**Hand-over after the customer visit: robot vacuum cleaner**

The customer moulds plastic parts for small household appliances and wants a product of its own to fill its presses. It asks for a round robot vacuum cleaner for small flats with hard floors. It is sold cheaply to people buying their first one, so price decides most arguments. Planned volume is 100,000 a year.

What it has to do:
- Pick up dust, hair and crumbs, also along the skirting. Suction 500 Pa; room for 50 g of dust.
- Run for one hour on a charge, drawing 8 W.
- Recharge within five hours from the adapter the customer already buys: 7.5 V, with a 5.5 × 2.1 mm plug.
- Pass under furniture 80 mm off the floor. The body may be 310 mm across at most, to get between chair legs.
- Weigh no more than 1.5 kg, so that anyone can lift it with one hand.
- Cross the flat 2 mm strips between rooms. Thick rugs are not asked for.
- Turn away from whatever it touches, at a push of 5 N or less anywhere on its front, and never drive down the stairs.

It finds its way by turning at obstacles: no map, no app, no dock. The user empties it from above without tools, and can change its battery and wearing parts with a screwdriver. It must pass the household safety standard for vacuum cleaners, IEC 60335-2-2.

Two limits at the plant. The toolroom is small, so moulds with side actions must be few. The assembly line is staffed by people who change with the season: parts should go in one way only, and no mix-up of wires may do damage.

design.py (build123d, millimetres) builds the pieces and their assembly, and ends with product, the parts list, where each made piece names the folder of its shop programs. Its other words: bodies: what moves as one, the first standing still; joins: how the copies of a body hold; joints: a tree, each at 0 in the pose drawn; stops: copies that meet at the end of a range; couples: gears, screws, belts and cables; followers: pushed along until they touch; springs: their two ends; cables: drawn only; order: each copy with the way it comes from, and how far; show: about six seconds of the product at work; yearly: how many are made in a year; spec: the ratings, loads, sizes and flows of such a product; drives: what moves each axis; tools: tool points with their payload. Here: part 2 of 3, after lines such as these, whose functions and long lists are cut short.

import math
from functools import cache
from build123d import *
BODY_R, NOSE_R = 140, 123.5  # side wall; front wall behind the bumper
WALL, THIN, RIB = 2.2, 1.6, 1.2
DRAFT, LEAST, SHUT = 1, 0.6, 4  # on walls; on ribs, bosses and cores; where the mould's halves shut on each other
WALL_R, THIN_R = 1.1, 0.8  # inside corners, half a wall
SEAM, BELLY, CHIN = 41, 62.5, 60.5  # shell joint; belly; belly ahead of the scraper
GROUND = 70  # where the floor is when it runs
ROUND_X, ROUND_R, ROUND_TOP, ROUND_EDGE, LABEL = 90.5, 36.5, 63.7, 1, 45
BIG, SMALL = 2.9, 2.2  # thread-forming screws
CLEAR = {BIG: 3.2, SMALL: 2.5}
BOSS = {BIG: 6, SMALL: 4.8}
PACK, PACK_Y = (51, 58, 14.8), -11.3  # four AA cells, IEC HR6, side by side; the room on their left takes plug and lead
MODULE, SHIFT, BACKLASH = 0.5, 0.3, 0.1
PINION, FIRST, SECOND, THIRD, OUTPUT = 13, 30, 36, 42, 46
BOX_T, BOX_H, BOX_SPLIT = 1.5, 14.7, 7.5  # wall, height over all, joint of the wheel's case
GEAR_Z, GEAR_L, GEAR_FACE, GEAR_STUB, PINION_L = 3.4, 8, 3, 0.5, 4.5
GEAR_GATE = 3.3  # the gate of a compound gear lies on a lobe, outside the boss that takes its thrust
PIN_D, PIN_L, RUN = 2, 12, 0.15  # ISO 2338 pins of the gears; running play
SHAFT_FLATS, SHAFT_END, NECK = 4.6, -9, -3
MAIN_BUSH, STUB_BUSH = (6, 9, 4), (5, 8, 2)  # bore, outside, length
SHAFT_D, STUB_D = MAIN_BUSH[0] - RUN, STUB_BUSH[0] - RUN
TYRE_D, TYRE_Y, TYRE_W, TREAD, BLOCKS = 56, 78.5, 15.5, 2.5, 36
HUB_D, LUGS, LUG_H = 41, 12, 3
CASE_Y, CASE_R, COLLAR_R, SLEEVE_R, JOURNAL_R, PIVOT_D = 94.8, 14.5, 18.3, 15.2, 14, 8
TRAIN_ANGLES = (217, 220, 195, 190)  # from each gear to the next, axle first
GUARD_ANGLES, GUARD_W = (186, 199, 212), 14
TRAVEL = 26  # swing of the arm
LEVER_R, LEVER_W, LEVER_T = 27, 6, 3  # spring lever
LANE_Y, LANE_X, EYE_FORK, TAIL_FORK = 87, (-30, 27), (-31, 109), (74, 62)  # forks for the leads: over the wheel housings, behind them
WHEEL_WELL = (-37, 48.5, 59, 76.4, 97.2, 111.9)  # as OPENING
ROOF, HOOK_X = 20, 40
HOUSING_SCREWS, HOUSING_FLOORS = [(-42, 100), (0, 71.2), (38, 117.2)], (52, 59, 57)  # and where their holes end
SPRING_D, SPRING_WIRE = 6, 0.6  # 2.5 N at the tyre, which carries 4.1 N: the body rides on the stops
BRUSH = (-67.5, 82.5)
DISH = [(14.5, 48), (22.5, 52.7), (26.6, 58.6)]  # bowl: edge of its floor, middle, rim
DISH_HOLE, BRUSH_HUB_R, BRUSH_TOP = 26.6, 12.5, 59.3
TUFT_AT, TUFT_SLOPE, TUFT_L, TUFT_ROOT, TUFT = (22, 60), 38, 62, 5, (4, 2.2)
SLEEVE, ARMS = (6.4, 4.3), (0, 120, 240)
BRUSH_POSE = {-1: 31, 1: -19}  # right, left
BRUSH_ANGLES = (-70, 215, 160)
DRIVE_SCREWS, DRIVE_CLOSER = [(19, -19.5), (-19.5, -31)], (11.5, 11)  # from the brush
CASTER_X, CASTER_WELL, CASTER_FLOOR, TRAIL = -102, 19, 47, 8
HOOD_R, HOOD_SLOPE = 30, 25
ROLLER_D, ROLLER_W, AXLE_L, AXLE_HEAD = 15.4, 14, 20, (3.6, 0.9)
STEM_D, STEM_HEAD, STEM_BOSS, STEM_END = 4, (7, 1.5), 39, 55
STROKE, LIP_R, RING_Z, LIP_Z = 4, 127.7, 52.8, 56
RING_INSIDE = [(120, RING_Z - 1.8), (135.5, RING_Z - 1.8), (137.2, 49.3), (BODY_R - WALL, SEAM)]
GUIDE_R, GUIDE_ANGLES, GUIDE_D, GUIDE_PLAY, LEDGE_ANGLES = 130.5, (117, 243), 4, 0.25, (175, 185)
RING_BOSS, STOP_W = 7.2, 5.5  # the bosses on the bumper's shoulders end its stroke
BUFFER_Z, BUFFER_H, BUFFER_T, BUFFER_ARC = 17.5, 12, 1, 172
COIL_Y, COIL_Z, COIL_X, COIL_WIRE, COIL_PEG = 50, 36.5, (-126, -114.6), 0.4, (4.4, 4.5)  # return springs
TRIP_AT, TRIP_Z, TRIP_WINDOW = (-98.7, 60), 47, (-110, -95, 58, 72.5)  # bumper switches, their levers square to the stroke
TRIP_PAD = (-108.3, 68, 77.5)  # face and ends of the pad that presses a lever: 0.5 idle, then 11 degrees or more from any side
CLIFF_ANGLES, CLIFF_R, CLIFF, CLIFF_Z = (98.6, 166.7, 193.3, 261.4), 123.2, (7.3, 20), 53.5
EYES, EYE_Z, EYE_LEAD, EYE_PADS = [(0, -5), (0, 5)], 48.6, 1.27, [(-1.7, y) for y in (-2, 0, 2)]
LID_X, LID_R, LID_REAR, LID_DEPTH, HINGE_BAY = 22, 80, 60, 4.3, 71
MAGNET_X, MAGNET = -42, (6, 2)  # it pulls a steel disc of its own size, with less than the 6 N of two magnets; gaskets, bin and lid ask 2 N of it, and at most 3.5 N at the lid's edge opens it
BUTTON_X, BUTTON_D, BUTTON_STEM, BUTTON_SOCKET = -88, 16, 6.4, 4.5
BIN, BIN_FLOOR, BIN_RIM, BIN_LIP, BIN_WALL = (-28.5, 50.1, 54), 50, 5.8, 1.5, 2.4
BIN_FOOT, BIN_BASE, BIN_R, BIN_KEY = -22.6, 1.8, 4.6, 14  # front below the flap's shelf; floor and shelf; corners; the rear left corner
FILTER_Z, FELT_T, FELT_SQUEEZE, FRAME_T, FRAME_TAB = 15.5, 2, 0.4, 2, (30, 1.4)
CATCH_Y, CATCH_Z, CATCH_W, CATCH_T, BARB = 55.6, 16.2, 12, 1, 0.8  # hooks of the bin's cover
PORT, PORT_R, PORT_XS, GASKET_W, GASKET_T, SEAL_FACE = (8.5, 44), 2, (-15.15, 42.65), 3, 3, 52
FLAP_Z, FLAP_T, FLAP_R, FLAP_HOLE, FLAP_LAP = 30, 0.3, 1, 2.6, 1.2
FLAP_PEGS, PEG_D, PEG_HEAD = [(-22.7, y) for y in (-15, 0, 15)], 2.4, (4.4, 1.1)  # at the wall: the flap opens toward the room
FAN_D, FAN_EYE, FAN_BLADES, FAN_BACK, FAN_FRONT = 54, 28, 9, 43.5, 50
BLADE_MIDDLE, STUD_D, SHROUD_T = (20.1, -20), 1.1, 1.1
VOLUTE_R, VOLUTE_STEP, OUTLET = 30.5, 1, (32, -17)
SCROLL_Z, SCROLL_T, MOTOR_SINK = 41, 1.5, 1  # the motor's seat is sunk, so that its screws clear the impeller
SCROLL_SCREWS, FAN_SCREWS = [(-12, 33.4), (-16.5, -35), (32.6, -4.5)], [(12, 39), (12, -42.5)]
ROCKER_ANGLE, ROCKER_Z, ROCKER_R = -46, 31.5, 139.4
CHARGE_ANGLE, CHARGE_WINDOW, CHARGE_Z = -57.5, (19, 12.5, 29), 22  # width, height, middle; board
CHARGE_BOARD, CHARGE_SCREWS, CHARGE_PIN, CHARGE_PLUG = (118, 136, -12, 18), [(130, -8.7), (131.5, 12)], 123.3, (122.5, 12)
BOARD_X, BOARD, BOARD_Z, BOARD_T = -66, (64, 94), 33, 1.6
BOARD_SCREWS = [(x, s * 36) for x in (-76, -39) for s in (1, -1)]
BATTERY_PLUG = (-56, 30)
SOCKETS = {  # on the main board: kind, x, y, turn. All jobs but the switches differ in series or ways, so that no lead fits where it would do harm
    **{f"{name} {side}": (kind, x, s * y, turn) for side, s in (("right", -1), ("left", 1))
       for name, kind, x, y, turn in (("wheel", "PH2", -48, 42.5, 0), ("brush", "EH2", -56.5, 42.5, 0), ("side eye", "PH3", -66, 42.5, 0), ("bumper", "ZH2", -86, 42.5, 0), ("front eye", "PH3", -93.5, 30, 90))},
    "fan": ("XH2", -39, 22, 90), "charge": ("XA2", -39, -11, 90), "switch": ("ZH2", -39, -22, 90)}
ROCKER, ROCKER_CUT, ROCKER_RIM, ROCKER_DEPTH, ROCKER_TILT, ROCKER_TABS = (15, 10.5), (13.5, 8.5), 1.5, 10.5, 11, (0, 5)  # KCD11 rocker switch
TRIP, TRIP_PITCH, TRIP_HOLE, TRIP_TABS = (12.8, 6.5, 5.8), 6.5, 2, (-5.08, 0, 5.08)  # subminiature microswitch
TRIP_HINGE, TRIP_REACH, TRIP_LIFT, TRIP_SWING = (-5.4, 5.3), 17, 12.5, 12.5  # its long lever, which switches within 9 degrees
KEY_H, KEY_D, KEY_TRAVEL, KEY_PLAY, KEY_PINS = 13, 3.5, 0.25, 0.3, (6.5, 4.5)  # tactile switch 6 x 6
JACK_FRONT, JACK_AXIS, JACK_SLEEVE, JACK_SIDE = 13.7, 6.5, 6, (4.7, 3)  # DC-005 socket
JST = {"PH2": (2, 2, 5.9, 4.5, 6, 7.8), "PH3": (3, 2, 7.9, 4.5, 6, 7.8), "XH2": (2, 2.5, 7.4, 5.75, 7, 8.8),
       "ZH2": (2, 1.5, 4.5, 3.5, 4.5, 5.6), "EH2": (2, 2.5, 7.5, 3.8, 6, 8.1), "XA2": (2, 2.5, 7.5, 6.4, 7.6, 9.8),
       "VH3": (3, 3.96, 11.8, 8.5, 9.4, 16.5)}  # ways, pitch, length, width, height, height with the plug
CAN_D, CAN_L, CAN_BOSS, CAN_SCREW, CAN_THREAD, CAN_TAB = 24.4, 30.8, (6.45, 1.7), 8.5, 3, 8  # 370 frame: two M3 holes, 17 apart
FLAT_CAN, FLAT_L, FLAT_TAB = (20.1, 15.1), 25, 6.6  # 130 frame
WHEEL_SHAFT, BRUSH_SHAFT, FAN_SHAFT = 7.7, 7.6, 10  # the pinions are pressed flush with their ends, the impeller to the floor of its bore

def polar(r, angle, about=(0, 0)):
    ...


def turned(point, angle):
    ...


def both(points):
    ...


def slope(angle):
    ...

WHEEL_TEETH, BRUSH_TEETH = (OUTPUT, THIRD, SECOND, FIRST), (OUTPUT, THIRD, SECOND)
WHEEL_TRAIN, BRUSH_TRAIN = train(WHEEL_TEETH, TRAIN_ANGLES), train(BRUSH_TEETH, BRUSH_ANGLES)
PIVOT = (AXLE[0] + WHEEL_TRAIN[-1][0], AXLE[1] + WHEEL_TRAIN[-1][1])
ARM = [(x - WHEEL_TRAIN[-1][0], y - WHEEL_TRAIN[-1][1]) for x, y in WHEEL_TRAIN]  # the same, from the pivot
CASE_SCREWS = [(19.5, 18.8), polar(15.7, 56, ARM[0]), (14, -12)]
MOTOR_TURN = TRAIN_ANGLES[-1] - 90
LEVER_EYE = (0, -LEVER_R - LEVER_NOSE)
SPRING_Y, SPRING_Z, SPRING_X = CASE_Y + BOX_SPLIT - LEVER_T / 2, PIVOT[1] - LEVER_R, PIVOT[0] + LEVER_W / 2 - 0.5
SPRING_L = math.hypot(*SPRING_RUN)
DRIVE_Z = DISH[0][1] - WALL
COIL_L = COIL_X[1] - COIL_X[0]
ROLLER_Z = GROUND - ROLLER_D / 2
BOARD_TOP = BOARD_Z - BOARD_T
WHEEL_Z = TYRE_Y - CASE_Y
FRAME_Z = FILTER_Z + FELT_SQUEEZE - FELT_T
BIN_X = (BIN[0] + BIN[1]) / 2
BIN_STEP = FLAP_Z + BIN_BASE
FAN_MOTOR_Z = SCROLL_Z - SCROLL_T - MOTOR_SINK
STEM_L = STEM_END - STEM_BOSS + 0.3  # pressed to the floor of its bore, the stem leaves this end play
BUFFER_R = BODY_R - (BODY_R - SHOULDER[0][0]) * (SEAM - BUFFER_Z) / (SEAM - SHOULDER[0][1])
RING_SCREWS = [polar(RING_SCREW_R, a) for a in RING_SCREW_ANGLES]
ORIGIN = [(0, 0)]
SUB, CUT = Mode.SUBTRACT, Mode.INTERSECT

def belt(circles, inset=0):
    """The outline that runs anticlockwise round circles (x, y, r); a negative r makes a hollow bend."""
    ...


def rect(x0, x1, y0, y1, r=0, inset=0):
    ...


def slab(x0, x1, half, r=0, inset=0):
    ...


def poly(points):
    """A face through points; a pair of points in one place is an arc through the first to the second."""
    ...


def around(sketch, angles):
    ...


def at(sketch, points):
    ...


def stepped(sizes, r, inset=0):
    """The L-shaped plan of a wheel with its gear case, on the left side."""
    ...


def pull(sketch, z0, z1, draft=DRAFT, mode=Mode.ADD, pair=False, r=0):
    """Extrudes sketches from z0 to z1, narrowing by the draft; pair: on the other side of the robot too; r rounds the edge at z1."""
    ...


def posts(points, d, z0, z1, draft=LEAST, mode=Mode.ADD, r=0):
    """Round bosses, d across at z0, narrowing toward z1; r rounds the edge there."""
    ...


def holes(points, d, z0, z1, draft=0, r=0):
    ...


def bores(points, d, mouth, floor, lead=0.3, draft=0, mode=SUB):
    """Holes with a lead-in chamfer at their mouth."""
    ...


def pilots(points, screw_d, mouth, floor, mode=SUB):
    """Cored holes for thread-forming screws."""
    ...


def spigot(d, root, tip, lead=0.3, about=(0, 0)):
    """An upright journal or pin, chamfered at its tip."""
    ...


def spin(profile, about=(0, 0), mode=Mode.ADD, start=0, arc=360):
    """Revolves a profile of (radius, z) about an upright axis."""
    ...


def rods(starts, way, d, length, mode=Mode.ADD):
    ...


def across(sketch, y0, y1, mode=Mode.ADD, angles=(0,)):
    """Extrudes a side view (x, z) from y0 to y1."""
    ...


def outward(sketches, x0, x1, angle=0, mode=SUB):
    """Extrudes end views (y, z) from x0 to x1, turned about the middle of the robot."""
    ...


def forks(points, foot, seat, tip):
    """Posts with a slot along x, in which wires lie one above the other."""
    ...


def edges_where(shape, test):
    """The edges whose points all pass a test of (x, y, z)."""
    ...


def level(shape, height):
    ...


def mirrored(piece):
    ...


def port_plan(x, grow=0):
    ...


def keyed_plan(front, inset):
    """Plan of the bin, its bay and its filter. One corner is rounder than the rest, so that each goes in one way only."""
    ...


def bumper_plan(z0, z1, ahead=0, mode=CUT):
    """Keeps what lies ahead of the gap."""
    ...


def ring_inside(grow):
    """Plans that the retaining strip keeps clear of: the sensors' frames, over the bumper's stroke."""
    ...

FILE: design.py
def make_retaining_strip():
    with BuildPart() as lip:
        posts(ORIGIN, 2 * (LIP_R + 1.4), RING_Z - 1, LIP_Z, 3)
        pull(ring_inside(1.4), RING_Z - 1, LIP_Z, 3)
        for x, y in both([BRUSH]):  # lowered where the brush arms pass
            spin([(0, RING_Z + 0.8), (23, RING_Z + 0.8), (33, LIP_Z + 1), (0, LIP_Z + 1)], (x, y), SUB)
    with BuildPart() as form:
        spin([(LIP_R, SEAM - 1), (BODY_R - 0.7, SEAM - 1), (BODY_R - 0.9, 49.8), (135.8, RING_Z - 0.8), (LIP_R, RING_Z - 0.8)])
    with BuildPart() as inside:
        posts(RING_SCREWS, RING_BOSS, RING_Z, SEAM)
        pull(around(slab(LIP_R + 0.7, BODY_R, 0.75), LEDGE_ANGLES) + around(slab(GUIDE_R, BODY_R, 0.75), GUIDE_ANGLES), RING_Z, SEAM + WALL + 0.2, LEAST)
        posts([polar(GUIDE_R, a) for a in GUIDE_ANGLES], GUIDE_D + 0.2, RING_Z, SEAM + WALL + 0.2)
        for a in GUIDE_ANGLES:
            spigot(GUIDE_D, SEAM + WALL + 0.3, SEAM, 0.5, polar(GUIDE_R, a))
        pull(rect(TRIP_PAD[0] - THIN, TRIP_PAD[0] + 0.1, *TRIP_PAD[1:]), RING_Z, SEAM + 1, LEAST, pair=True)
        add(form.part, mode=CUT)
    with BuildPart() as ring:
        spin([(BODY_R - 0.5, SEAM), (BODY_R, SEAM + 0.5), (139.8, 50.3), (136.3, RING_Z), (120, RING_Z), *RING_INSIDE])
        add(lip.part)
        add(inside.part)
        holes(ORIGIN, 2 * LIP_R, LIP_Z + 1, RING_Z - 2.5, DRAFT)
        pull(ring_inside(0), LIP_Z + 1, RING_Z - 2.5, mode=SUB)
        bumper_plan(SEAM, LIP_Z + 1)
        holes(RING_SCREWS, 4.7, LIP_Z, SEAM + THIN, LEAST)
        holes(RING_SCREWS, CLEAR[SMALL], SEAM + 2, SEAM - 1)
    return ring.part


def make_buffer_strip():
    r, h = BUFFER_R, BUFFER_H / 2
    straight = BUFFER_ARC - 2 * math.degrees(h / r)
    with BuildPart() as ends:
        for s in (1, -1):
            rods([(*polar(r - 2, 180 + s * straight / 2), 0)], (*polar(1, 180 + s * straight / 2), 0), BUFFER_H, 5)
        spin([(r, -h - 1), (r + BUFFER_T, -h - 1), (r + BUFFER_T, h + 1), (r, h + 1)], mode=CUT)
    with BuildPart() as strip:
        spin([(r, -h), (r + BUFFER_T, -h), (r + BUFFER_T, h), (r, h)], start=180 - straight / 2, arc=straight)
        add(ends.part)
    return strip.part


# ---- Gears
def teeth(z, shift):
    """Involute teeth of 20 degrees, the first on the x axis."""
    pitch, press = MODULE * z / 2, math.radians(20)
    base, tip, root = pitch * math.cos(press), pitch + MODULE * (1 + shift), pitch - MODULE * (1.25 - shift)
    involute = lambda r: math.tan(a := math.acos(min(base / r, 1))) - a
    half = lambda r: math.degrees((MODULE * (math.pi / 2 + 2 * shift * math.tan(press)) - BACKLASH / 2) / (2 * pitch) + involute(pitch) - involute(r))
    mid = (max(base, root) + tip) / 2
    edges = []
    for k in range(z):
        on = lambda r, side, k=k: polar(r, 360 * k / z + side * half(r))
        edges += [Edge.make_three_point_arc(on(root, -1), on(mid, -1), on(tip, -1)), Edge.make_line(on(tip, -1), on(tip, 1)),
                  Edge.make_three_point_arc(on(tip, 1), on(mid, 1), on(root, 1)), Edge.make_line(on(root, 1), on(root, -1, k + 1))]
    return Face(Wire(edges))


def web(z, hub, low, high):
    """Thins a gear between its hub and rim."""
    rim = MODULE * z / 2 - 2.2
    for a, b in ((low - 0.1, low + 0.7), (high + 0.1, high - 0.7)):
        spin([(hub, a), (rim, a), (rim - 0.3, b), (hub + 0.3, b)], mode=SUB)


def compound_gear(z):
    with BuildPart() as gear:
        pull(belt([(0, 0, 2.5), (GEAR_GATE, 0, 0.7)]), GEAR_STUB, 0, 0)
        pull(teeth(z, -SHIFT), GEAR_STUB, GEAR_STUB + GEAR_FACE, 0)
        web(z, 4.1, GEAR_STUB, GEAR_STUB + GEAR_FACE)
        pull(teeth(PINION, SHIFT), GEAR_STUB + GEAR_FACE, GEAR_L, 0)
        bores(ORIGIN, PIN_D + RUN, 0, GEAR_L / 2, 0.2)
        bores(ORIGIN, PIN_D + RUN, GEAR_L, GEAR_L / 2, 0.2)
    return gear.part


def make_first_gear():
    return compound_gear(FIRST)


def make_second_gear():
    return compound_gear(SECOND)


def make_third_gear():
    return compound_gear(THIRD)


def make_pinion():
    with BuildPart() as pinion:
        pull(teeth(PINION, SHIFT), 0, PINION_L, 0)
        bores(ORIGIN, PIN_D - 0.04, 0, PINION_L)
    return pinion.part


def two_flats(d, flats):
    r, y = d / 2, flats / 2
    x = math.sqrt(r * r - y * y)
    return poly([(-x, -y), (x, -y), ((r, 0), (x, y)), (-x, y), ((-r, 0), (-x, -y))])


def flatted(grow=0):
    return two_flats(SHAFT_D + 2 * grow, SHAFT_FLATS + 2 * grow)


def make_output_gear():
    top = GEAR_Z + GEAR_L
    low = top - GEAR_STUB - GEAR_FACE
    with BuildPart() as gear:
        pull(teeth(OUTPUT, -SHIFT), low, low + GEAR_FACE, 0)
        web(OUTPUT, 4.1, low, low + GEAR_FACE)
        posts(ORIGIN, SHAFT_D + 1.1, top, GEAR_Z)
        spigot(STUB_D, top, top + 1.5, 0.2)  # ends 0.6 short of the cover, for the gate's mark
        posts(ORIGIN, SHAFT_D, GEAR_Z, NECK - 0.5, 0)
        pull(flatted(), NECK - 0.5, SHAFT_END, LEAST)
        holes(ORIGIN, 2.2, top + 2, GEAR_Z, LEAST)
        chamfer(gear.faces().sort_by(Axis.Z)[0].edges(), 0.3)
        pilots(ORIGIN, SMALL, SHAFT_END, -1)
    return gear.part


def pin_seats(centres, cover):
    """Thrust bosses and blind holes for the gears' pins, in the base or the cover of a gear box."""
    face, floor = (GEAR_Z + GEAR_L + 0.1, BOX_H - 1) if cover else (GEAR_Z - 0.1, 1)
    posts(centres, 4.6, floor, face, 0)
    bores(centres, PIN_D + 0.04, face, (BOX_H + (PIN_L + 0.1) * (1 if cover else -1)) / 2)


def main_bearing(centre):
    bore, outside, length = MAIN_BUSH
    floor = GEAR_Z - 0.1 - length
    face = floor + 3  # the bush stands proud, and takes the gear's thrust
    posts([centre], outside + 3, BOX_T, face, 0)
    posts([centre], outside + 3, 0.5, floor - RIB, DRAFT)
    bores([centre], outside - 0.06, face, floor)
    holes([centre], bore + 0.6, face, NECK)


def stub_bearing(centre):
    _, outside, length = STUB_BUSH
    face = GEAR_Z + GEAR_L + 0.1
    posts([centre], outside + 3, BOX_H - 1, face, 0)
    bores([centre], outside - 0.06, face, face + length)


# ---- Wheel arms; the right one is drawn, about its pivot
def lever_plan():
    """The spring lever; its raked edge lies flat on the stop when the wheel is up."""
    rake, neck = LEVER_R * slope(TRAVEL / 2), LEVER_R + LEVER_W * slope(TRAVEL / 2)
    return belt([(-rake, 0, LEVER_W / 2 + rake), (-LEVER_W, -neck, -LEVER_W / 2), (*LEVER_EYE, LEVER_W / 2)])


def case_plan(inset):
    return belt([(0, 0, SLEEVE_R), (*ARM[2], 13.5), (*ARM[0], CASE_R), (12.3, 22.4, -6)], inset)


def motor_screws(turn):
    return [polar(CAN_SCREW, turn + a) for a in (0, 180)]


def motor_seat(face, back, turn):
    """Pilot and screw holes for the face of a 370 motor."""
    bores(ORIGIN, CAN_BOSS[0] + 0.1, face, back)
    holes(motor_screws(turn), CAN_THREAD + 0.2, face, back)


@cache
def make_gear_case_right():
    shoulder_z, end = WHEEL_WELL[3] + 0.45 - CASE_Y, WHEEL_WELL[3] - THIN - 0.6 - CASE_Y
    guard = TYRE_D / 2 + 1.1
    outer, lean = [polar(guard + BOX_T, a, ARM[0]) for a in GUARD_ANGLES], GUARD_W * slope(LEAST)
    with BuildPart() as mudguard:
        spin([(guard, 0), (guard + BOX_T, 0), (guard + BOX_T - lean, -GUARD_W), (guard + lean, -GUARD_W)], ARM[0])
        pull(poly([ARM[0], *[polar(TYRE_D, a, ARM[0]) for a in GUARD_ANGLES[::2]]]), 0, -GUARD_W, LEAST, CUT)
    with BuildPart() as case:
        pull(case_plan(0), 0, BOX_SPLIT, LEAST)
        posts([ARM[0]], 2 * COLLAR_R, BOX_T, 0, 0)
        spin([(COLLAR_R, 0), (COLLAR_R - 0.1, -4), (COLLAR_R - 1.3, -4), (COLLAR_R - 1.4, 0)], ARM[0])  # dust labyrinth
        add(mudguard.part)
        pull(poly([outer[0], tuple(outer[1:]), ARM[2], polar(guard - 4, GUARD_ANGLES[0], ARM[0])]), 0, BOX_T, 0)
        spin([(0, 0), (SLEEVE_R - 0.1, 0), (SLEEVE_R - 0.3, shoulder_z), (JOURNAL_R, shoulder_z), (JOURNAL_R - 0.05, end + 0.3), (JOURNAL_R - 0.35, end), (0, end)])
        pull(lever_plan(), BOX_SPLIT, BOX_SPLIT - LEVER_T, 0)
        holes([LEVER_EYE], 2.4, BOX_SPLIT + 1, 0)
        pull(case_plan(BOX_T), BOX_SPLIT, BOX_T, LEAST, SUB, r=THIN_R)
        posts(CASE_SCREWS, BOSS[SMALL], 0, BOX_SPLIT)
        pilots(CASE_SCREWS, SMALL, BOX_SPLIT, 1)
        holes(ORIGIN, CAN_D + 0.6, end, 0, LEAST, THIN_R)
        motor_seat(0, BOX_T, MOTOR_TURN)
        pin_seats(ARM[1:4], False)
        main_bearing(ARM[0])
    return case.part


def make_gear_case_left():
    return mirrored(make_gear_case_right())


@cache
def make_gear_cover_right():
    shoulder_z, end = WHEEL_WELL[5] - 0.45 - CASE_Y, WHEEL_WELL[5] + THIN + 0.9 - CASE_Y
    with BuildPart() as cover:
        pull(case_plan(0), BOX_SPLIT, BOX_H, LEAST)
        posts(ORIGIN, PIVOT_D + 3, BOX_H, shoulder_z, 0)
        spigot(PIVOT_D, shoulder_z, end)
        pull(case_plan(BOX_T - 0.1), BOX_SPLIT, BOX_H - BOX_T, LEAST, SUB, r=THIN_R)
        holes(ORIGIN, PIVOT_D - 3, BOX_SPLIT, end - BOX_T, DRAFT)
        posts(CASE_SCREWS, 6.7, BOX_SPLIT, BOX_H)
        holes(CASE_SCREWS, 4.6, BOX_H + 0.1, BOX_SPLIT + BOX_T, LEAST)
        holes(CASE_SCREWS, CLEAR[SMALL], BOX_H, 0)
        pin_seats(ARM[1:4], True)
        stub_bearing(ARM[0])
    return cover.part


def make_gear_cover_left():
    return mirrored(make_gear_cover_right())


def lug_plans(grow):
    return around(slab(HUB_D / 2 - 1.7, HUB_D / 2 + 1, 1.7, inset=-grow), [360 * k / LUGS for k in range(LUGS)])


def make_wheel_hub():
    r, top = HUB_D / 2, WHEEL_Z + TYRE_W
    with BuildPart() as hub:
        spin([(2.9, WHEEL_Z), (r - 0.6, WHEEL_Z), (r - 0.15, WHEEL_Z + 0.5), (r, top - LUG_H), (r, top), (r - 1.5, top), (r - 1.8, WHEEL_Z + THIN), (4.7, WHEEL_Z + THIN), (4.55, NECK - 0.5), (0, NECK - 0.5), (0, SHAFT_END - 1.5), (2.8, SHAFT_END - 1.5)])
        fillet(level(hub, WHEEL_Z + THIN), THIN_R)
        pull(around(slab(4, r - 1, RIB / 2), [15 + 60 * k for k in range(6)]), WHEEL_Z + 1, WHEEL_Z + 8)
        pull(lug_plans(0.05), top + 0.1, top - LUG_H, mode=SUB)
        pull(flatted(0.04), NECK - 0.4, SHAFT_END, LEAST, SUB)
        holes(ORIGIN, CLEAR[SMALL], WHEEL_Z, 0)
    return hub.part


def tread_plan(turn):
    r, step = TYRE_D / 2, 360 / BLOCKS
    return poly([polar(radius, turn + (k + part) * step) for k in range(BLOCKS) for radius, part in ((r - TREAD, -0.34), (r, -0.17), (r, 0.17), (r - TREAD, 0.34))])


def make_tyre():
    mid, top = WHEEL_Z + TYRE_W / 2, WHEEL_Z + TYRE_W
    with BuildPart() as tyre:
        pull(tread_plan(0), WHEEL_Z, mid, 0)
        pull(tread_plan(180 / BLOCKS), mid, top, 0)
        holes(ORIGIN, HUB_D - 1, WHEEL_Z - 1, top + 1)  # stretched onto the hub
        pull(lug_plans(-0.05), top, top - LUG_H + 0.1, 0)
    return tyre.part


def saddles(mode=SUB):
    rods([(PIVOT[0], WHEEL_WELL[3] - 4, PIVOT[1])], (0, 1, 0), 2 * JOURNAL_R + 0.3, 6, mode)
    rods([(PIVOT[0], WHEEL_WELL[5] - 2, PIVOT[1])], (0, 1, 0), PIVOT_D + 0.3, 6, mode)


def housing_ties(half=0.9):
    (xa, ya), (xb, yb), (xc, yc) = HOUSING_SCREWS
    return [rect(xa, WHEEL_WELL[0] - 0.6, ya - half, ya + half), rect(xb - half, xb + half, yb, WHEEL_WELL[3] - 0.6), rect(xc - half, xc + half, WHEEL_WELL[5] + 0.6, yc)]


def housing_form(t):
    """The left wheel housing as a solid, t inside its outer face."""
    x, z = polar(math.hypot(*ARM[0]), math.degrees(math.atan2(ARM[0][1], ARM[0][0])) - TRAVEL, PIVOT)
    rim, r = PIVOT[1] + (t > 0), THIN_R * (t == THIN)
    with BuildPart() as arch:
        rods([(x, WHEEL_WELL[3] - 5, z)], (0, 1, 0), TYRE_D + 3 + 2 * (THIN - t), 40)
        pull(rect(WHEEL_WELL[0], WHEEL_WELL[2], WHEEL_WELL[3], TYRE_Y + TYRE_W + 1.3, 3, t - THIN), rim, 5, mode=CUT)
        pull(slab(-100, 100, 150), ROOF - THIN + t + 0.5 + r, rim + 1, 0, SUB)
        if r:
            fillet(arch.edges().filter_by(GeomType.ELLIPSE), r)
    with BuildPart() as form:
        pull(stepped(WHEEL_WELL, 3, t - THIN), rim, ROOF - THIN + t, r=r)
        add(arch.part)
    return form.part


def hook_window():
    return rect(HOOK_X + 3, HOOK_X + 6, SPRING_Y - 2, SPRING_Y + 2)


def hook_pin(mode):
    """The room under the lip of the spring's hook, which a pin of the mould reaches through the window."""
    pull(hook_window(), ROOF + 1, ROOF - THIN, 0, mode)
    pull(hook_window(), ROOF - THIN, SPRING_Z - 2.6, SHUT, mode)


@cache
def make_wheel_housing_left():
    outer, crown = ROOF - THIN, housing_form(0).bounding_box().min.Z
    reach = polar(LEVER_R, TRAVEL)[1] + LEVER_W / 2
    with BuildPart() as hook:  # for the spring's eye
        pull(rect(HOOK_X - 0.08, HOOK_X + 5.4, SPRING_Y - 1.5, SPRING_Y + 1.5), outer + 0.5, SPRING_Z - 4.4)
        hook_pin(SUB)
    with BuildPart() as housing:
        add(housing_form(0))
        posts(HOUSING_SCREWS, 6.6, PIVOT[1], PIVOT[1] - WALL, 0)
        pull(housing_ties(3.29), PIVOT[1], PIVOT[1] - WALL, 0)
        add(housing_form(THIN), mode=SUB)
        holes(HOUSING_SCREWS, CLEAR[BIG], PIVOT[1] + 1, PIVOT[1] - 3)
        saddles()
        pull(rect(PIVOT[0] - reach, PIVOT[0] + LEVER_W / 2, SPRING_Y - 2.2, SPRING_Y + 2.2), outer - 1, ROOF + 1, 0, SUB)  # its ends stop the lever
        pull(hook_window(), outer - 1, ROOF + 1, 0, SUB)
        add(hook.part)
        forks([(LANE_X[0], LANE_Y), EYE_FORK], outer + 0.5, outer - 1, outer - 7)
        forks([(LANE_X[1], LANE_Y)], crown + 1, crown - 0.3, crown - 6.3)
    return housing.part


def make_wheel_housing_right():
    return mirrored(make_wheel_housing_left())


def coil(d, wire, length):
    with BuildPart() as spring:
        posts(ORIGIN, d, 0, length, 0)
        holes(ORIGIN, d - 2 * wire, 0, length)
    return spring.part


def make_wheel_spring():
    return coil(SPRING_D, SPRING_WIRE, SPRING_L)


def make_bumper_spring():
    return coil(SPRING_D, COIL_WIRE, COIL_L)


# ---- Side brushes; the right drive is drawn, about the brush
def drive_plan(inset):
    out, third, second, motor = BRUSH_TRAIN
    return belt([(*out, 14), (*motor, 6.6), (*second, 11.6), (*third, 13.1)], inset)


def drive_ties():
    return [belt([(*p, 0.9), (*c, 0.9)]) for p, c in zip(DRIVE_SCREWS, (BRUSH_TRAIN[1], BRUSH_TRAIN[3]))]


@cache
def make_brush_box_right():
    top = BOX_H - BOX_T
    with BuildPart() as box:
        pull(drive_plan(0), top, 0, LEAST)
        pull(drive_ties(), top, 0, LEAST)
        posts(DRIVE_SCREWS, BOSS[BIG] + 0.2, top, 0, LEAST)
        posts([DRIVE_CLOSER], BOSS[SMALL] + 0.2, top, 0, LEAST)
        pull(drive_plan(BOX_T - 0.1), top, BOX_T, LEAST, SUB, r=THIN_R)
        spin([(DISH_HOLE / 2 - 0.15, 0.5), (DISH_HOLE / 2 - 0.15, -1.2), (DISH_HOLE / 2 - 1.4, -1.2), (DISH_HOLE / 2 - 1.4, 0.5)])  # centres it in the dish
        holes(DRIVE_SCREWS, CLEAR[BIG] + 0.2, top, -1, LEAST)
        pilots([DRIVE_CLOSER], SMALL, top, BOX_T)
        pin_seats(BRUSH_TRAIN[1:3], False)
        main_bearing((0, 0))
    return box.part


def make_brush_box_left():
    return mirrored(make_brush_box_right())


def flat_can(grow, centre=(0, 0)):
    return two_flats(FLAT_CAN[0] + 2 * grow, FLAT_CAN[1] + 2 * grow).translate((*centre, 0))


@cache
def make_brush_cover_right():
    low, motor = BOX_H - BOX_T, BRUSH_TRAIN[-1]
    with BuildPart() as cover:
        pull([drive_plan(0), flat_can(THIN, motor)] + [belt([(*p, 3.2), (*c, 5)]) for p, c in zip(DRIVE_SCREWS + [DRIVE_CLOSER], (BRUSH_TRAIN[1], motor, (0, 0)))], low, BOX_H, 0)
        pull(flat_can(THIN, motor), BOX_H, BOX_H + 12, LEAST)
        pull(flat_can(0.08, motor), BOX_H + 12, BOX_H, LEAST, SUB, r=THIN_R)
        holes([motor], 6.2, low - 1, BOX_H + 1)
        holes(DRIVE_SCREWS, CLEAR[BIG], low - 1, BOX_H + 1)
        holes([DRIVE_CLOSER], CLEAR[SMALL], low - 1, BOX_H + 1)
        pin_seats(BRUSH_TRAIN[1:3], True)
        stub_bearing((0, 0))
    return cover.part


def make_brush_cover_left():
    return mirrored(make_brush_cover_right())


def on_tuft(along, off=0):
    """(radius, z) of a point on a brush arm, from the mouth of its sleeve."""
    return polar(off, TUFT_SLOPE + 90, polar(along, TUFT_SLOPE, TUFT_AT))


SKIRT_Z, SLEEVE_FOOT = DISH[0][1] + 0.7, on_tuft(-SLEEVE[1] / 2 * slope(TUFT_SLOPE), -SLEEVE[1] / 2)
ARM_UNDERSIDE = [(10, 51), ((14.6, 52.2), on_tuft(-6, -SLEEVE[1] / 2)), SLEEVE_FOOT]


def make_brush_hub():
    r, half, seat, skirt = BRUSH_HUB_R, SLEEVE[1] / 2, DRIVE_Z - SHAFT_END, SKIRT_Z
    with BuildPart() as arm:  # the lower half of its end is upright
        across(poly([*ARM_UNDERSIDE, TUFT_AT, on_tuft(0, half), on_tuft(-6, half), ((13, 56.3), (9, 55.6))]), -SLEEVE[0], SLEEVE[0])
        pull(slab(0, 30, SLEEVE[0] / 2 + 0.15), skirt, BELLY + 1, mode=CUT)
    with BuildPart() as hub:
        spin([(0, skirt), (r, skirt), (r - 0.1, 52.5), ((10.2, 57), (5.2, BRUSH_TOP)), (0, BRUSH_TOP)], start=60)
        add(around(arm.part, ARMS))
        holes([polar(r + 1.4, a + b) for a in ARMS for b in (40, 60, 80)], 4.2, BRUSH_TOP, skirt - 1, DRAFT)  # grip flutes
        spin([(4.6, skirt - 1), (r - 1.9, skirt - 1), (r - 2, 52.5), ((9, 55.5), (6.3, 57)), (6.2, seat), (4.7, seat - 0.5)], mode=SUB)
        holes(ORIGIN, 10, skirt - 1, DRIVE_Z - NECK + 0.5)
        holes(ORIGIN, 9.4, BRUSH_TOP + 0.1, seat + 1.5, 2)
        pull(flatted(0.04), DRIVE_Z - NECK + 0.4, seat, LEAST, SUB)
        holes(ORIGIN, CLEAR[SMALL], seat - 1, BRUSH_TOP)
        across(poly([on_tuft(a, s * TUFT[1] / 2) for a, s in ((-TUFT_ROOT, -1), (1, -1), (1, 1), (-TUFT_ROOT, 1))]), -TUFT[0] / 2, TUFT[0] / 2, SUB, ARMS)
    return hub.part


def make_tuft():
    """A bundle of nylon filaments along z, fused at its root."""
    w, t = TUFT
    strands = [(u, v, TUFT_L - 1.5 * ((3 * k) % 4)) for k, (u, v) in enumerate([(u, -1) for u in (-1, -1 / 3, 1 / 3, 1)] + [(u, 1) for u in (-1, -1 / 3, 1 / 3, 1)])]
    with BuildPart() as tuft:
        pull(rect(-t / 2, t / 2, -w / 2, w / 2), -TUFT_ROOT, 6, 0)
        for u, v, length in strands:
            root, tip = Vector(v * t / 4, u * w * 0.375, 5.5), Vector(v * 1.3, u * 3, length)
            add(Solid.make_cone(0.45, 0.9, (tip - root).length, Plane(root, z_dir=tip - root)))
    return tuft.part


# ---- Caster, about its swivel
def carrier_form(t):
    r, low, cheek = CASTER_WELL - 0.9 - t, CASTER_FLOOR + 1 - (t > 0), ROLLER_Z - AXLE_HEAD[0] / 2 - t
    with BuildPart() as form:
        posts(ORIGIN, 2 * r, low, GROUND, LEAST)
        across(poly([(-19, low), (19, low), (19, 57 - t), ((14, 63.4 - t), (TRAIL, 66 - t)), (-19, 66 - t)]), -20, 20, CUT)
        x, z = polar(HOOD_R, HOOD_SLOPE - 90, polar(-30, HOOD_SLOPE, (0, 66)))
        rods([(x, 0, z)], (1, 0, slope(HOOD_SLOPE)), 2 * (HOOD_R - t), 70, CUT)
        outward([poly([(-19, low), (19, low), (19, 54.5 - t), (10.1 - t, cheek), (9.9 - t, 67), (t - 9.9, 67), (t - 10.1, cheek), (-19, 54.5 - t)])], -20, 20, mode=CUT)
    return form.part


def roller_room(grow):
    r = ROLLER_D / 2 + 0.6 + grow
    with BuildPart() as room:
        across(poly([(TRAIL - r, ROLLER_Z), ((TRAIL, ROLLER_Z - r), (TRAIL + r, ROLLER_Z)), (TRAIL + r + 0.2, GROUND), (TRAIL - r - 0.2, GROUND)]), -20, 20)
        pull(slab(-20, 30, ROLLER_W / 2 + 0.5 + grow), GROUND, CASTER_FLOOR, LEAST, CUT)
        fillet(edges_where(room, lambda x, y, z: abs(y) > ROLLER_W / 2) - level(room, GROUND), THIN_R + 0.9 * grow)
    return room.part


def make_caster_carrier():
    with BuildPart() as hollow:
        add(carrier_form(THIN))
        fillet(edges_where(hollow, lambda x, y, z: z > CASTER_FLOOR + 1 and math.hypot(x, y) > CASTER_WELL - 3), THIN_R)
        add(roller_room(THIN), mode=SUB)
        holes(ORIGIN, STEM_D + 4.4, GROUND, CASTER_FLOOR - 1, LEAST)
    with BuildPart() as carrier:
        add(carrier_form(0))
        add(hollow.part, mode=SUB)
        posts(ORIGIN, STEM_D + 3, CASTER_FLOOR + 1.5, CASTER_FLOOR, 0)
        add(roller_room(0), mode=SUB)
        bores(ORIGIN, STEM_D - 0.08, CASTER_FLOOR, STEM_END)
        rods([(TRAIL, -20, ROLLER_Z)], (0, 1, 0), PIN_D - 0.04, 40, SUB)
    return carrier.part


def make_caster_roller():
    r, w = ROLLER_D / 2, ROLLER_W / 2
    with BuildPart() as roller:
        spin([(PIN_D / 2 + RUN / 2, -w), (r - 1.3, -w), ((r, 0), (r - 1.3, w)), (PIN_D / 2 + RUN / 2, w)])
        for s in (1, -1):
            spin([(2.6, s * (w + 1)), (r - 2.6, s * (w + 1)), (r - 2.8, s), (2.8, s)], mode=SUB)
    return roller.part


def headed(d, length, head):
    """Profile of a headed pin: the head lies below z = 0, the tip has a lead-in."""
    r, (head_r, head_h) = d / 2, (head[0] / 2, head[1])
    return [(0, -head_h), (head_r - 0.3, -head_h), (head_r, 0.3 - head_h), (head_r, 0), (r, 0), (r, length - 0.6), (r - 0.3, length), (0, length)]


def make_caster_stem():  # knurled where it sits in the carrier
    with BuildPart() as stem:
        spin(headed(STEM_D, STEM_L, STEM_HEAD))
    return stem.part


def make_caster_axle():  # knurled under its head
    with BuildPart() as axle:
        spin(headed(PIN_D, AXLE_L, AXLE_HEAD))
    return axle.part

# ---- Blower, about its axis
def volute(grow):
    """A spiral of four arcs, and the outlet that leaves it toward the tail."""
    e, r = VOLUTE_STEP, VOLUTE_R + grow
    arcs = [((e, e), r - 2 * e, -50, 0), ((-e, e), r, 0, 90), ((-e, -e), r + 2 * e, 90, 180), ((e, -e), r + 4 * e, 180, 270)]
    spiral = poly([polar(r - 2 * e, -50, (e, e))] + [(polar(radius, (a + b) / 2, c), polar(radius, b, c)) for c, radius, a, b in arcs])
    return [spiral, rect(e, OUTLET[0] + (0 if grow else 2), -r - 5 * e, OUTLET[1] + grow)]


def make_scroll():
    low = SEAL_FACE + SCROLL_T
    with BuildPart() as room:
        pull(volute(0), SCROLL_Z, SEAL_FACE, LEAST)
        fillet(level(room, SEAL_FACE), THIN_R)
    with BuildPart() as scroll:
        pull(volute(THIN), low, SCROLL_Z, LEAST)
        posts(SCROLL_SCREWS, BOSS[SMALL] + 0.3, low, SCROLL_Z, LEAST)
        pull([slab(PORT_XS[1] - 9.5 - ROUND_X, -10, PORT[1] / 2 + 4.5, 4)] + [belt([(x, y, 3.6), (x, y / 2, 6)]) for x, y in FAN_SCREWS], low, SEAL_FACE, 0)
        add(room.part, mode=SUB)
        holes(ORIGIN, FAN_EYE + 0.4, low + 1, SEAL_FACE - 1)
        pull(port_plan(PORT_XS[1] - ROUND_X), low + 1, SEAL_FACE - 1, 0, SUB)
        pilots(SCROLL_SCREWS, SMALL, SCROLL_Z, SEAL_FACE)
        holes(FAN_SCREWS, CLEAR[BIG], low + 1, SEAL_FACE - 1)
    return scroll.part


def make_scroll_cover():
    top = SCROLL_Z - SCROLL_T
    with BuildPart() as cover:
        pull(volute(THIN), SCROLL_Z, top, 0)
        posts(SCROLL_SCREWS, BOSS[SMALL] + 0.8, SCROLL_Z, top, 0)
        posts(ORIGIN, CAN_D + 3.2, top, top - 5)
        fillet(edges_where(cover, lambda x, y, z: abs(z - top) < 0.01 and math.hypot(x, y) < CAN_D), THIN_R)
        holes(ORIGIN, CAN_D + 0.5, top - 5, FAN_MOTOR_Z, DRAFT, THIN_R)
        holes(ORIGIN, CAN_D - 0.6, SCROLL_Z, SCROLL_Z - MOTOR_SINK, DRAFT)
        motor_seat(FAN_MOTOR_Z, SCROLL_Z, 0)
        holes(SCROLL_SCREWS, CLEAR[SMALL], SCROLL_Z + 1, top - 1)
    return cover.part


def shroud_studs():
    return [turned(polar(*BLADE_MIDDLE), a) for a in (0, 120, 240)]


def make_impeller():
    r, eye = FAN_D / 2 - 0.9, FAN_EYE / 2 - 0.5
    blade = Face(Wire([Edge.make_three_point_arc(polar(eye, 0), polar(*BLADE_MIDDLE), polar(r, -42))]).offset_2d(0.75))  # swept back
    with BuildPart() as impeller:
        posts(ORIGIN, FAN_D, FAN_BACK, FAN_BACK + RIB, 0)
        posts(ORIGIN, 6, FAN_BACK, FAN_MOTOR_Z + FAN_SHAFT + RIB, 2)
        posts(ORIGIN, 6, FAN_BACK, FAN_BACK - 1.5, 0)
        pull(around(blade, [360 * k / FAN_BLADES for k in range(FAN_BLADES)]), FAN_BACK + 1, FAN_FRONT)
        posts(shroud_studs(), STUD_D, FAN_FRONT - 0.1, FAN_FRONT + SHROUD_T)  # centre the shroud for welding
        bores(ORIGIN, PIN_D - 0.03, FAN_BACK - 1.5, FAN_MOTOR_Z + FAN_SHAFT)
    return impeller.part


def make_impeller_shroud():
    r, eye = FAN_D / 2, FAN_EYE / 2 - 1.4
    with BuildPart() as shroud:
        spin([(eye, FAN_FRONT), (r, FAN_FRONT), (r, FAN_FRONT + SHROUD_T), (eye + SHROUD_T, FAN_FRONT + SHROUD_T), (eye + SHROUD_T, SEAL_FACE + 0.8), (eye, SEAL_FACE + 0.8)])
        holes(shroud_studs(), STUD_D + 0.1, FAN_FRONT, FAN_FRONT + SHROUD_T)
    return shroud.part


# ---- Dust bin
def bin_plan(z, inset, front=BIN[0]):
    return keyed_plan(front, inset - (BIN_FLOOR - z) * slope(DRAFT))


def bin_body(z, inset, base, shelf_r=0, floor_r=0):
    """The bin's stepped form from z on, its shelf and floor short by base."""
    for front, floor, r in ((BIN[0], BIN_STEP, shelf_r), (BIN_FOOT, BIN_FLOOR, floor_r)):
        pull(bin_plan(z, inset, front), z, floor - base, r=r)


def catch_plan(y0, y1, grow=0):
    return rect(BIN_X - CATCH_W / 2 - grow, BIN_X + CATCH_W / 2 + grow, y0, y1)


def make_dust_bin(staked=True):
    with BuildPart() as room:
        bin_body(FILTER_Z, BIN_WALL, BIN_BASE, THIN_R)
        pull(slab(BIN[0] - 5, PORT_XS[0] + PORT[0] / 2 + THIN, PORT[1] / 2 + THIN, 2), BIN_FLOOR, FLAP_Z, LEAST, SUB)  # inlet chimney
        pull(slab(PORT_XS[1] - PORT[0] / 2 - 2.1, BIN[1] + 5, PORT[1] / 2 + 2.1, 2), BIN_FLOOR, FILTER_Z - 1, LEAST, SUB)  # outlet chimney
        flanks = edges_where(room, lambda x, y, z: PORT[1] / 2 < abs(y) < PORT[1] / 2 + 3).filter_by(Axis.Z, tolerance=3)
        fillet(level(room, BIN_FLOOR - BIN_BASE) + flanks.filter_by(lambda edge: not BIN_FOOT + 4 < edge.center().X < BIN[1] - 4), THIN_R)
    with BuildPart() as dust_bin:
        bin_body(BIN_RIM, 0, 0, THIN_R, THIN_R)
        fillet(level(dust_bin, BIN_STEP).filter_by(Axis.Y).sort_by(Axis.X)[-1], THIN_R)
        pull(catch_plan(BIN[2], CATCH_Y - 0.1, 1), BIN_RIM, CATCH_Z + 0.1, LEAST, pair=True)  # ledges for the cover's hooks
        pull(bin_plan(BIN_RIM, BIN_LIP), BIN_RIM, FILTER_Z, mode=SUB)
        add(room.part, mode=SUB)
        pull(port_plan(PORT_XS[0]), BIN_FLOOR, FLAP_Z - 0.1, LEAST, SUB)
        pull(port_plan(PORT_XS[1], 0.36), FILTER_Z, BIN_FLOOR + 0.1, LEAST, SUB)
        neck, (head_d, head_h) = FLAP_Z - FLAP_T, PEG_HEAD
        posts(FLAP_PEGS, PEG_D, FLAP_Z + 0.5, neck, 0)
        if staked:
            posts(FLAP_PEGS, head_d, neck, neck - head_h, 0)
        else:
            posts(FLAP_PEGS, PEG_D, neck, neck - head_h * (head_d / PEG_D) ** 2, 0)
    return dust_bin.part


def make_inlet_flap():
    with BuildPart() as flap:
        pull(slab(FLAP_PEGS[0][0] - FLAP_HOLE - 0.3, PORT_XS[0] + PORT[0] / 2 + FLAP_LAP, PORT[1] / 2 + FLAP_LAP, FLAP_R), 0, FLAP_T, 0)
        holes(FLAP_PEGS, FLAP_HOLE, -1, 2)
    return flap.part


def filter_plan():
    return bin_plan(FILTER_Z, BIN_LIP + 0.1)


def filter_port():
    return port_plan(PORT_XS[1] - 0.7, -0.5)


def make_filter():
    with BuildPart() as felt:
        pull(filter_plan(), 0, FELT_T, 0)
        pull(filter_port(), -1, FELT_T + 1, 0, SUB)
    return felt.part


FRAME_GRID = (BIN[0] + 4.5, PORT_XS[1] - PORT[0] / 2 - 3, BIN[2] - 4.5)  # front, rear, half width
FRAME_MIDDLE = (FRAME_GRID[0] + FRAME_GRID[1]) / 2


def make_filter_frame():
    x0, x1, half = FRAME_GRID
    w, h = (x1 - x0 + 2) / 2, (2 * half + 2) / 4
    with BuildPart() as frame:
        pull(filter_plan(), FRAME_Z, FRAME_Z - FRAME_T, 0)
        pull([rect(x0 + i * w, x0 + (i + 1) * w - 2, k * h - half, (k + 1) * h - half - 2, 2) for i in range(2) for k in range(4)] + [filter_port()], FILTER_Z, BIN_RIM, 0, SUB)
        pull(slab(FRAME_MIDDLE - FRAME_TAB[0] / 2, FRAME_MIDDLE + FRAME_TAB[0] / 2, FRAME_TAB[1] / 2), FRAME_Z - 1, BIN_RIM + 0.6, LEAST)  # to lift it by
    return frame.part


def catch_window(beyond=0):
    return catch_plan(CATCH_Y - 1.7, CATCH_Y + 0.12 + beyond)


def make_bin_cover():
    y, z, tip = CATCH_Y, CATCH_Z, CATCH_Z + 3
    hook = [(y + 0.12, BIN_RIM), (y + CATCH_T + 0.15, BIN_RIM), (y + CATCH_T, tip), (y + 0.1, tip), (y - BARB, z + 1), (y - BARB, z + 0.7), (y, z)]
    with BuildPart() as hooks:  # 3.5 N bends each aside; their ramps let go at 15 N
        outward([poly([(s * a, b) for a, b in hook]) for s in (1, -1)], BIN_X - CATCH_W / 2, BIN_X + CATCH_W / 2, mode=Mode.ADD)
        pull(catch_plan(-2 * y, 2 * y), BIN_RIM, tip + 1, SHUT, CUT)
    with BuildPart() as cover:
        pull(bin_plan(BIN_RIM, 0), BIN_RIM, LID_DEPTH, 0)
        pull(catch_plan(BIN[2], y + CATCH_T + 0.3, 2.5), BIN_RIM, LID_DEPTH, 0, pair=True)
        add(hooks.part)
        pull(catch_window(), LID_DEPTH - 1, BIN_RIM, 0, SUB, pair=True)
        pull(bin_plan(BIN_RIM, BIN_LIP + 0.05), BIN_RIM, FRAME_Z - FRAME_T)
        pull(bin_plan(BIN_RIM, BIN_LIP + 1.25), FRAME_Z - FRAME_T, BIN_RIM, mode=SUB, r=THIN_R)
    return cover.part


def make_port_gasket():
    with BuildPart() as gasket:
        pull(port_plan(0, GASKET_W), 0, GASKET_T, 0)
        pull(port_plan(0), -1, GASKET_T + 1, 0, SUB)
    return gasket.part


# ---- Sensors and boards
def make_sensor_holder():
    w, l = CLIFF[0] / 2, CLIFF[1] / 2
    cells = at(slab(-w + 1.1, w - 1.1, 3.8, 0.6), EYES)
    with BuildPart() as holder:
        pull(slab(-w, w, l, 0.8, -0.1), SEAM + BOARD_T, CLIFF_Z, LEAST)
        pull(cells, CLIFF_Z, EYE_Z + 1.3, mode=SUB)
        pull(cells, SEAM + BOARD_T, EYE_Z, mode=SUB)
        pull(slab(-w + 1.1, w - 1.1, 3), SEAM + BOARD_T, SEAM + BOARD_T + 1.5, 0, SUB)  # over the leads' joints
        holes(EYES, 3.1, EYE_Z - 1, CLIFF_Z)
    return holder.part


def make_sensor_board():
    with BuildPart() as board:
        pull(slab(-CLIFF[0] / 2, CLIFF[0] / 2, CLIFF[1] / 2, 1), 0, BOARD_T, 0)
        holes([(s * EYE_LEAD, y) for _, y in EYES for s in (1, -1)], 0.9, -1, 2)
        holes(EYE_PADS, 0.8, -1, 2)
    return board.part


def on_board(points):
    """From the robot's plan to the main board's, which lies face down."""
    return [(x - BOARD_X, -y) for x, y in points]


def make_main_board():
    with BuildPart() as board:
        pull(slab(-BOARD[0] / 2, BOARD[0] / 2, BOARD[1] / 2, 3), 0, BOARD_T, 0)
        holes(on_board(BOARD_SCREWS), 2.7, -1, 2)
        holes(on_board([(BUTTON_X + s * KEY_PINS[0] / 2, t * KEY_PINS[1] / 2) for s in (1, -1) for t in (1, -1)]), 1.1, -1, 2)
        holes(on_board([(BATTERY_PLUG[0] + k * JST["VH3"][1], BATTERY_PLUG[1] + 0.55) for k in (-1, 0, 1)]), 1.7, -1, 2)
    return board.part


def make_charge_board():
    with BuildPart() as board:
        pull(rect(*CHARGE_BOARD, 1.5), 0, BOARD_T, 0)
        holes(CHARGE_SCREWS, 2.7, -1, 2)
        slot = belt([(0, -1, 0.5), (0, 1, 0.5)])
        pull(at(slot, [(CHARGE_PIN, 0), (CHARGE_PIN + JACK_SLEEVE, 0)]) + at(slot.rotate(Axis.Z, 90), [(CHARGE_PIN + JACK_SIDE[1], JACK_SIDE[0])]), -1, 2, 0, SUB)
    return board.part


# ---- Bought parts
def screw(d, length):
    """Pan head with a cross recess; its shank points to -z."""
    r, high = {BIG: (2.75, 2.4), SMALL: (2.1, 1.8), CAN_THREAD: (2.8, 2.4)}[d]
    tip = [(1.15, -length), (1.5, 0.36 - length)] if d == CAN_THREAD else [(0.1 * d, -length), (d / 2, 0.8 * d - length)]
    with BuildPart() as part:
        spin([(0, -length), *tip, (d / 2, 0), (r, 0), (r, 0.5 * high), ((0.87 * r, 0.84 * high), (0.6 * r, high)), (0, high)])
        pull(around(slab(-0.52 * r, 0.52 * r, 0.13 * r), (0, 90)), high + 0.1, 0.35 * high, 0, SUB)
    return part.part


def dowel(length):
    r = PIN_D / 2
    with BuildPart() as pin:
        spin([(0, 0), (r - 0.2, 0), (r, 0.2), (r, length - 0.2), (r - 0.2, length), (0, length)])
    return pin.part


def bush(bore, outside, length):
    with BuildPart() as sleeve:
        posts(ORIGIN, outside, 0, length, 0)
        holes(ORIGIN, bore, 0, length)
        chamfer(sleeve.edges().filter_by(GeomType.CIRCLE), 0.2)
    return sleeve.part


def make_magnet():
    """The top shell's magnet; the lid's steel disc has the same shape."""
    with BuildPart() as magnet:
        posts(ORIGIN, MAGNET[0], 0, MAGNET[1], 0)
        chamfer(magnet.edges().filter_by(GeomType.CIRCLE), 0.2)
    return magnet.part


def motor_ends(length, boss, tab, reach):
    posts(ORIGIN, boss[0], 0, boss[1], 0)
    holes(ORIGIN, PIN_D + 0.04, boss[1] + 1, -boss[1] - 1)
    posts(ORIGIN, boss[0], -length, -length - reach / 2, 0)
    pull(at(slab(-0.2, 0.2, 1.1), [(-tab, 0), (tab, 0)]), -length, -length - reach, 0)


def make_round_motor():
    with BuildPart() as motor:
        posts(ORIGIN, CAN_D, 0, 3 - CAN_L, 0)
        fillet(motor.faces().sort_by(Axis.Z)[-1].edges(), 0.9)
        posts(ORIGIN, CAN_D - 1, 3 - CAN_L, -CAN_L, 0)
        motor_ends(CAN_L, CAN_BOSS, CAN_TAB, 2.5)
        holes(motor_screws(0), CAN_THREAD, 1, -3.5)
    return motor.part


def make_flat_motor():
    with BuildPart() as motor:
        pull(flat_can(0), 0, 5 - FLAT_L, 0)
        fillet(motor.faces().sort_by(Axis.Z)[-1].edges(), 0.9)
        pull(flat_can(-0.5), 5 - FLAT_L, -FLAT_L, 0)
        motor_ends(FLAT_L, (6.1, 1.6), FLAT_TAB, 3)
    return motor.part


def motor_shaft(length):  # its knurl, 2.1 over the crests, bites into pinion or impeller; drawn plain and without the rotor
    with BuildPart() as shaft:
        spin([(0, -2.1), (1, -2.1), (1, length - 0.2), (0.8, length), (0, length)])
    return shaft.part


def make_battery():
    with BuildPart() as pack:
        outward([rect(-PACK[1] / 2, PACK[1] / 2, 0, PACK[2], PACK[2] / 2 - 0.3)], -PACK[0] / 2, PACK[0] / 2, mode=Mode.ADD)
        fillet(pack.faces().filter_by(Axis.X).edges(), 1)
    return pack.part


def make_eye():
    """A 3 mm lamp or phototransistor; its flange's front lies on z = 0."""
    with BuildPart() as eye:
        spin([(0, -1), (1.9, -1), (1.9, 0), (1.5, 0), (1.5, 2.7), (polar(1.5, 45, (0, 2.7)), (0, 4.2))])
        posts([(-EYE_LEAD, 0), (EYE_LEAD, 0)], 0.6, -1, SEAM - 0.5 - EYE_Z, 0)
    return eye.part


def socket(kind):  # without its pins
    _, _, length, width, high, _ = JST[kind]
    with BuildPart() as header:
        pull(slab(-length / 2, length / 2, width / 2), 0, high, 0)
        pull([slab(-length / 2, length / 2, width / 2, inset=0.55), rect(-0.9, 0.9, 0, width)], high, 1.5, 0, SUB)
    return header.part


def plug(kind):
    _, _, length, width, high, mated = JST[kind]
    with BuildPart() as housing:
        pull([slab(0.53 - length / 2, length / 2 - 0.53, width / 2 - 0.6), rect(-0.8, 0.8, 0, width / 2)], 1.5, high, 0)  # its ends grip in the socket
        pull(slab(-length / 2, length / 2, width / 2), high, mated, 0)
    return housing.part


def make_rocker_housing():
    (length, width), (cut_l, cut_w) = ROCKER, ROCKER_CUT
    end = cut_l / 2 - 0.2
    with BuildPart() as housing:
        pull(slab(-length / 2, length / 2, width / 2, 1), 0, ROCKER_RIM, 0)
        chamfer(housing.faces().sort_by(Axis.Z)[-1].edges(), 0.5)
        pull(slab(-cut_l / 2, cut_l / 2, cut_w / 2, inset=0.15), 0, -ROCKER_DEPTH, 0)
        across(poly([(end, -1.3), (end + 0.75, -2.6), (end, -6.8)]), -1.9, 1.9, angles=(0, 180))  # snap wedges
        pull(slab(1.15 - cut_l / 2, cut_l / 2 - 1.15, cut_w / 2 - 0.85), 3, -4, 0, SUB)
        rods([(0, 0.4 - cut_w / 2, ROCKER_RIM / 2)], (0, 1, 0), 1.3, cut_w - 0.8, SUB)
        pull(at(slab(-0.4, 0.4, 1.4), [(x, 0) for x in ROCKER_TABS]), -ROCKER_DEPTH, -ROCKER_DEPTH - 6, 0)
    return housing.part


def make_rocker():
    r, half, top = ROCKER_CUT[0] / 2 - 1.3, ROCKER_CUT[1] / 2 - 1, ROCKER_RIM / 2 + 0.3
    rise = top + r * slope(ROCKER_TILT)
    with BuildPart() as upright:
        rods([(0, -half, 0)], (0, 1, 0), 2 * r, 2 * half)
        across(poly([(0, top), (-r, rise), (-r, -2), (r, -2), (r, rise)]), -half, half, CUT)
        rods([(0, -half - 0.55, 0)], (0, 1, 0), 1.2, 2 * half + 1.1)
    with BuildPart() as rocker:
        with Locations(Location((0, 0, ROCKER_RIM / 2), (0, -ROCKER_TILT, 0))):
            add(upright.part)
    return rocker.part


def make_trip_case():
    length, high, thick = TRIP
    with BuildPart() as case:
        pull(rect(-length / 2, length / 2, -1.5, high - 1.5), 0, thick, 0)
        chamfer(case.edges().filter_by(Axis.Z), 0.4)
        holes([(-TRIP_PITCH / 2, 0), (TRIP_PITCH / 2, 0)], TRIP_HOLE, 0, thick)
        pull(rect(-2.75, -0.25, high - 4.3, high), thick / 2 - 0.85, thick / 2 + 0.85, 0, SUB)
        holes([TRIP_HINGE], 1.3, thick / 2 - 1.7, thick / 2 + 1.7)
        pull([rect(x - 0.25, x + 0.25, -5, -1.5) for x in TRIP_TABS], thick / 2 - 0.6, thick / 2 + 0.6, 0)
    return case.part


def make_trip_lever():
    mid = TRIP[2] / 2
    with BuildPart() as lever:
        posts([TRIP_HINGE], 1.2, mid - 1.6, mid + 1.6, 0)
        pull(slab(0, TRIP_REACH, 0.15).rotate(Axis.Z, TRIP_LIFT).translate((*TRIP_HINGE, 0)), mid - 1.6, mid + 1.6, 0)
        rods([(-1.5, 4, mid)], (0, 1, 0), 1.6, 2.06)
    return lever.part


def make_key_body():
    with BuildPart() as body:
        pull(slab(-3, 3, 3), 0, 3.5, 0)
        holes(ORIGIN, 3.7, 4, 2.2)
        for s in (1, -1):
            across(poly([(2.7, 1), (2.7, 1.3), (3.4, 1.3), (3.4, -3.5), (3.1, -3.5), (3.1, 1)]), s * KEY_PINS[1] / 2 - 0.35, s * KEY_PINS[1] / 2 + 0.35, angles=(0, 180))
    return body.part


def make_key_plunger():
    with BuildPart() as plunger:
        posts(ORIGIN, KEY_D, 2.7, KEY_H, 0)
    return plunger.part


def make_jack():
    """Barrel socket 5.5 x 2.1; the plug enters from +x."""
    with BuildPart() as jack:
        pull(slab(JACK_FRONT - 3.5, JACK_FRONT, 4.5), 0, 11, 0)
        pull(slab(-0.8, JACK_FRONT - 1, 4.5), 0, JACK_AXIS, 0)
        rods([(-0.8, 0, JACK_AXIS)], (1, 0, 0), 8.1, JACK_FRONT)
        rods([(JACK_FRONT, 0, JACK_AXIS)], (-1, 0, 0), 6.4, 9.5, SUB)
        rods([(JACK_FRONT - 1, 0, JACK_AXIS)], (-1, 0, 0), 2, 9)
        pull(at(slab(-0.2, 0.2, 1.2), [(0, 0), (JACK_SLEEVE, 0)]) + at(slab(-1.2, 1.2, 0.25), [JACK_SIDE[::-1]]), 3.5, -3.5, 0)
    return jack.part


# ---- Where the pieces stand. Of two copies, the first is the right one.
SIDES = {-1: "right", 1: "left"}
OVER = Rot(180, 0, 0)


def place(point, z=0, turn=0):
    return Location((*point, z), (0, 0, turn))


def in_arm(s, point=(0, 0), z=0, turn=0):
    frame = Plane((PIVOT[0], s * CASE_Y, PIVOT[1]), x_dir=(1, 0, 0), z_dir=(0, s, 0))
    return Location(frame) * place((point[0], -s * point[1]), z, -s * turn)


def in_drive(s, point=(0, 0), z=0, turn=0):
    frame = Plane((BRUSH[0], s * BRUSH[1], DRIVE_Z), x_dir=(1, 0, 0), z_dir=(0, 0, -1))
    return Location(frame) * place((point[0], -s * point[1]), z, -s * turn)


def meshed(first, teeth_counts, angles):
    """How far each gear of a train is turned, so that its teeth lie in the gaps of the one before."""
    turns = [first]
    for z, angle in zip(teeth_counts, angles):
        turns.append(angle + 180 - 180 / PINION - (turns[-1] - angle) * z / PINION)
    return turns


def wheel_gear(s, k, z=0):
    return in_arm(s, ARM[k], z, meshed(0, WHEEL_TEETH, TRAIN_ANGLES)[k])


def brush_gear(s, k, z=0):
    return in_drive(s, BRUSH_TRAIN[k], z, meshed(s * BRUSH_POSE[s], BRUSH_TEETH, BRUSH_ANGLES)[k])


def brush_at(s, arm=0):
    return place((BRUSH[0], s * BRUSH[1]), 0, BRUSH_POSE[s] + arm)


def trip_at(s):
    return Location(Plane((TRIP_AT[0], s * TRIP_AT[1], TRIP_Z - TRIP[2] * (s > 0)), x_dir=(0, s, 0), z_dir=(0, 0, s)))


def cliff_at(angle):
    return place(polar(CLIFF_R, angle), 0, angle)


def socket_at(name):
    if name == "battery":
        return place(BATTERY_PLUG, BOARD_Z)
    if name == "charger":
        return place((0, 0), 0, CHARGE_ANGLE) * place(CHARGE_PLUG, CHARGE_Z + BOARD_T)
    _, x, y, turn = SOCKETS[name]
    return place((x, y), BOARD_TOP, turn) * OVER


def spring_eye(s):
    return [SPRING_X, s * SPRING_Y, PIVOT[1] + LEVER_EYE[1]]


def along_x(point):
    return Location(Plane(point, z_dir=(1, 0, 0)))


def along_y(point):
    return Location(Plane(point, z_dir=(0, 1, 0)))


KINDS = {**{name: kind for name, (kind, *_) in SOCKETS.items()}, "battery": "VH3", "charger": "PH2"}
NAMED = {kind: [name for name in KINDS if KINDS[name] == kind] for kind in JST}
ROCKER_AT = Location(Plane((*polar(ROCKER_R, ROCKER_ANGLE), ROCKER_Z), x_dir=(0, 0, 1), z_dir=(*polar(1, ROCKER_ANGLE), 0)))
FAN_MOTOR_AT = place((ROUND_X, 0), FAN_MOTOR_Z)
KEY_AT = place((BUTTON_X, 0), BOARD_TOP) * OVER
TUFT_AT_HUB = Location((TUFT_AT[0], 0, TUFT_AT[1]), (0, 90 - TUFT_SLOPE, 0))
PIN_Z, GEAR_TOP = (BOX_H - PIN_L) / 2, GEAR_Z + GEAR_L

if __name__ == "__main__":
    first, second, third, output, pinion, pin = make_first_gear(), make_second_gear(), make_third_gear(), make_output_gear(), make_pinion(), dowel(PIN_L)
    hub, tyre, round_motor, round_shaft, flat_motor, flat_shaft = make_wheel_hub(), make_tyre(), make_round_motor(), motor_shaft(WHEEL_SHAFT), make_flat_motor(), motor_shaft(BRUSH_SHAFT)
    brush_hub, tuft, wheel_spring, bumper_spring, gasket = make_brush_hub(), make_tuft(), make_wheel_spring(), make_bumper_spring(), make_port_gasket()
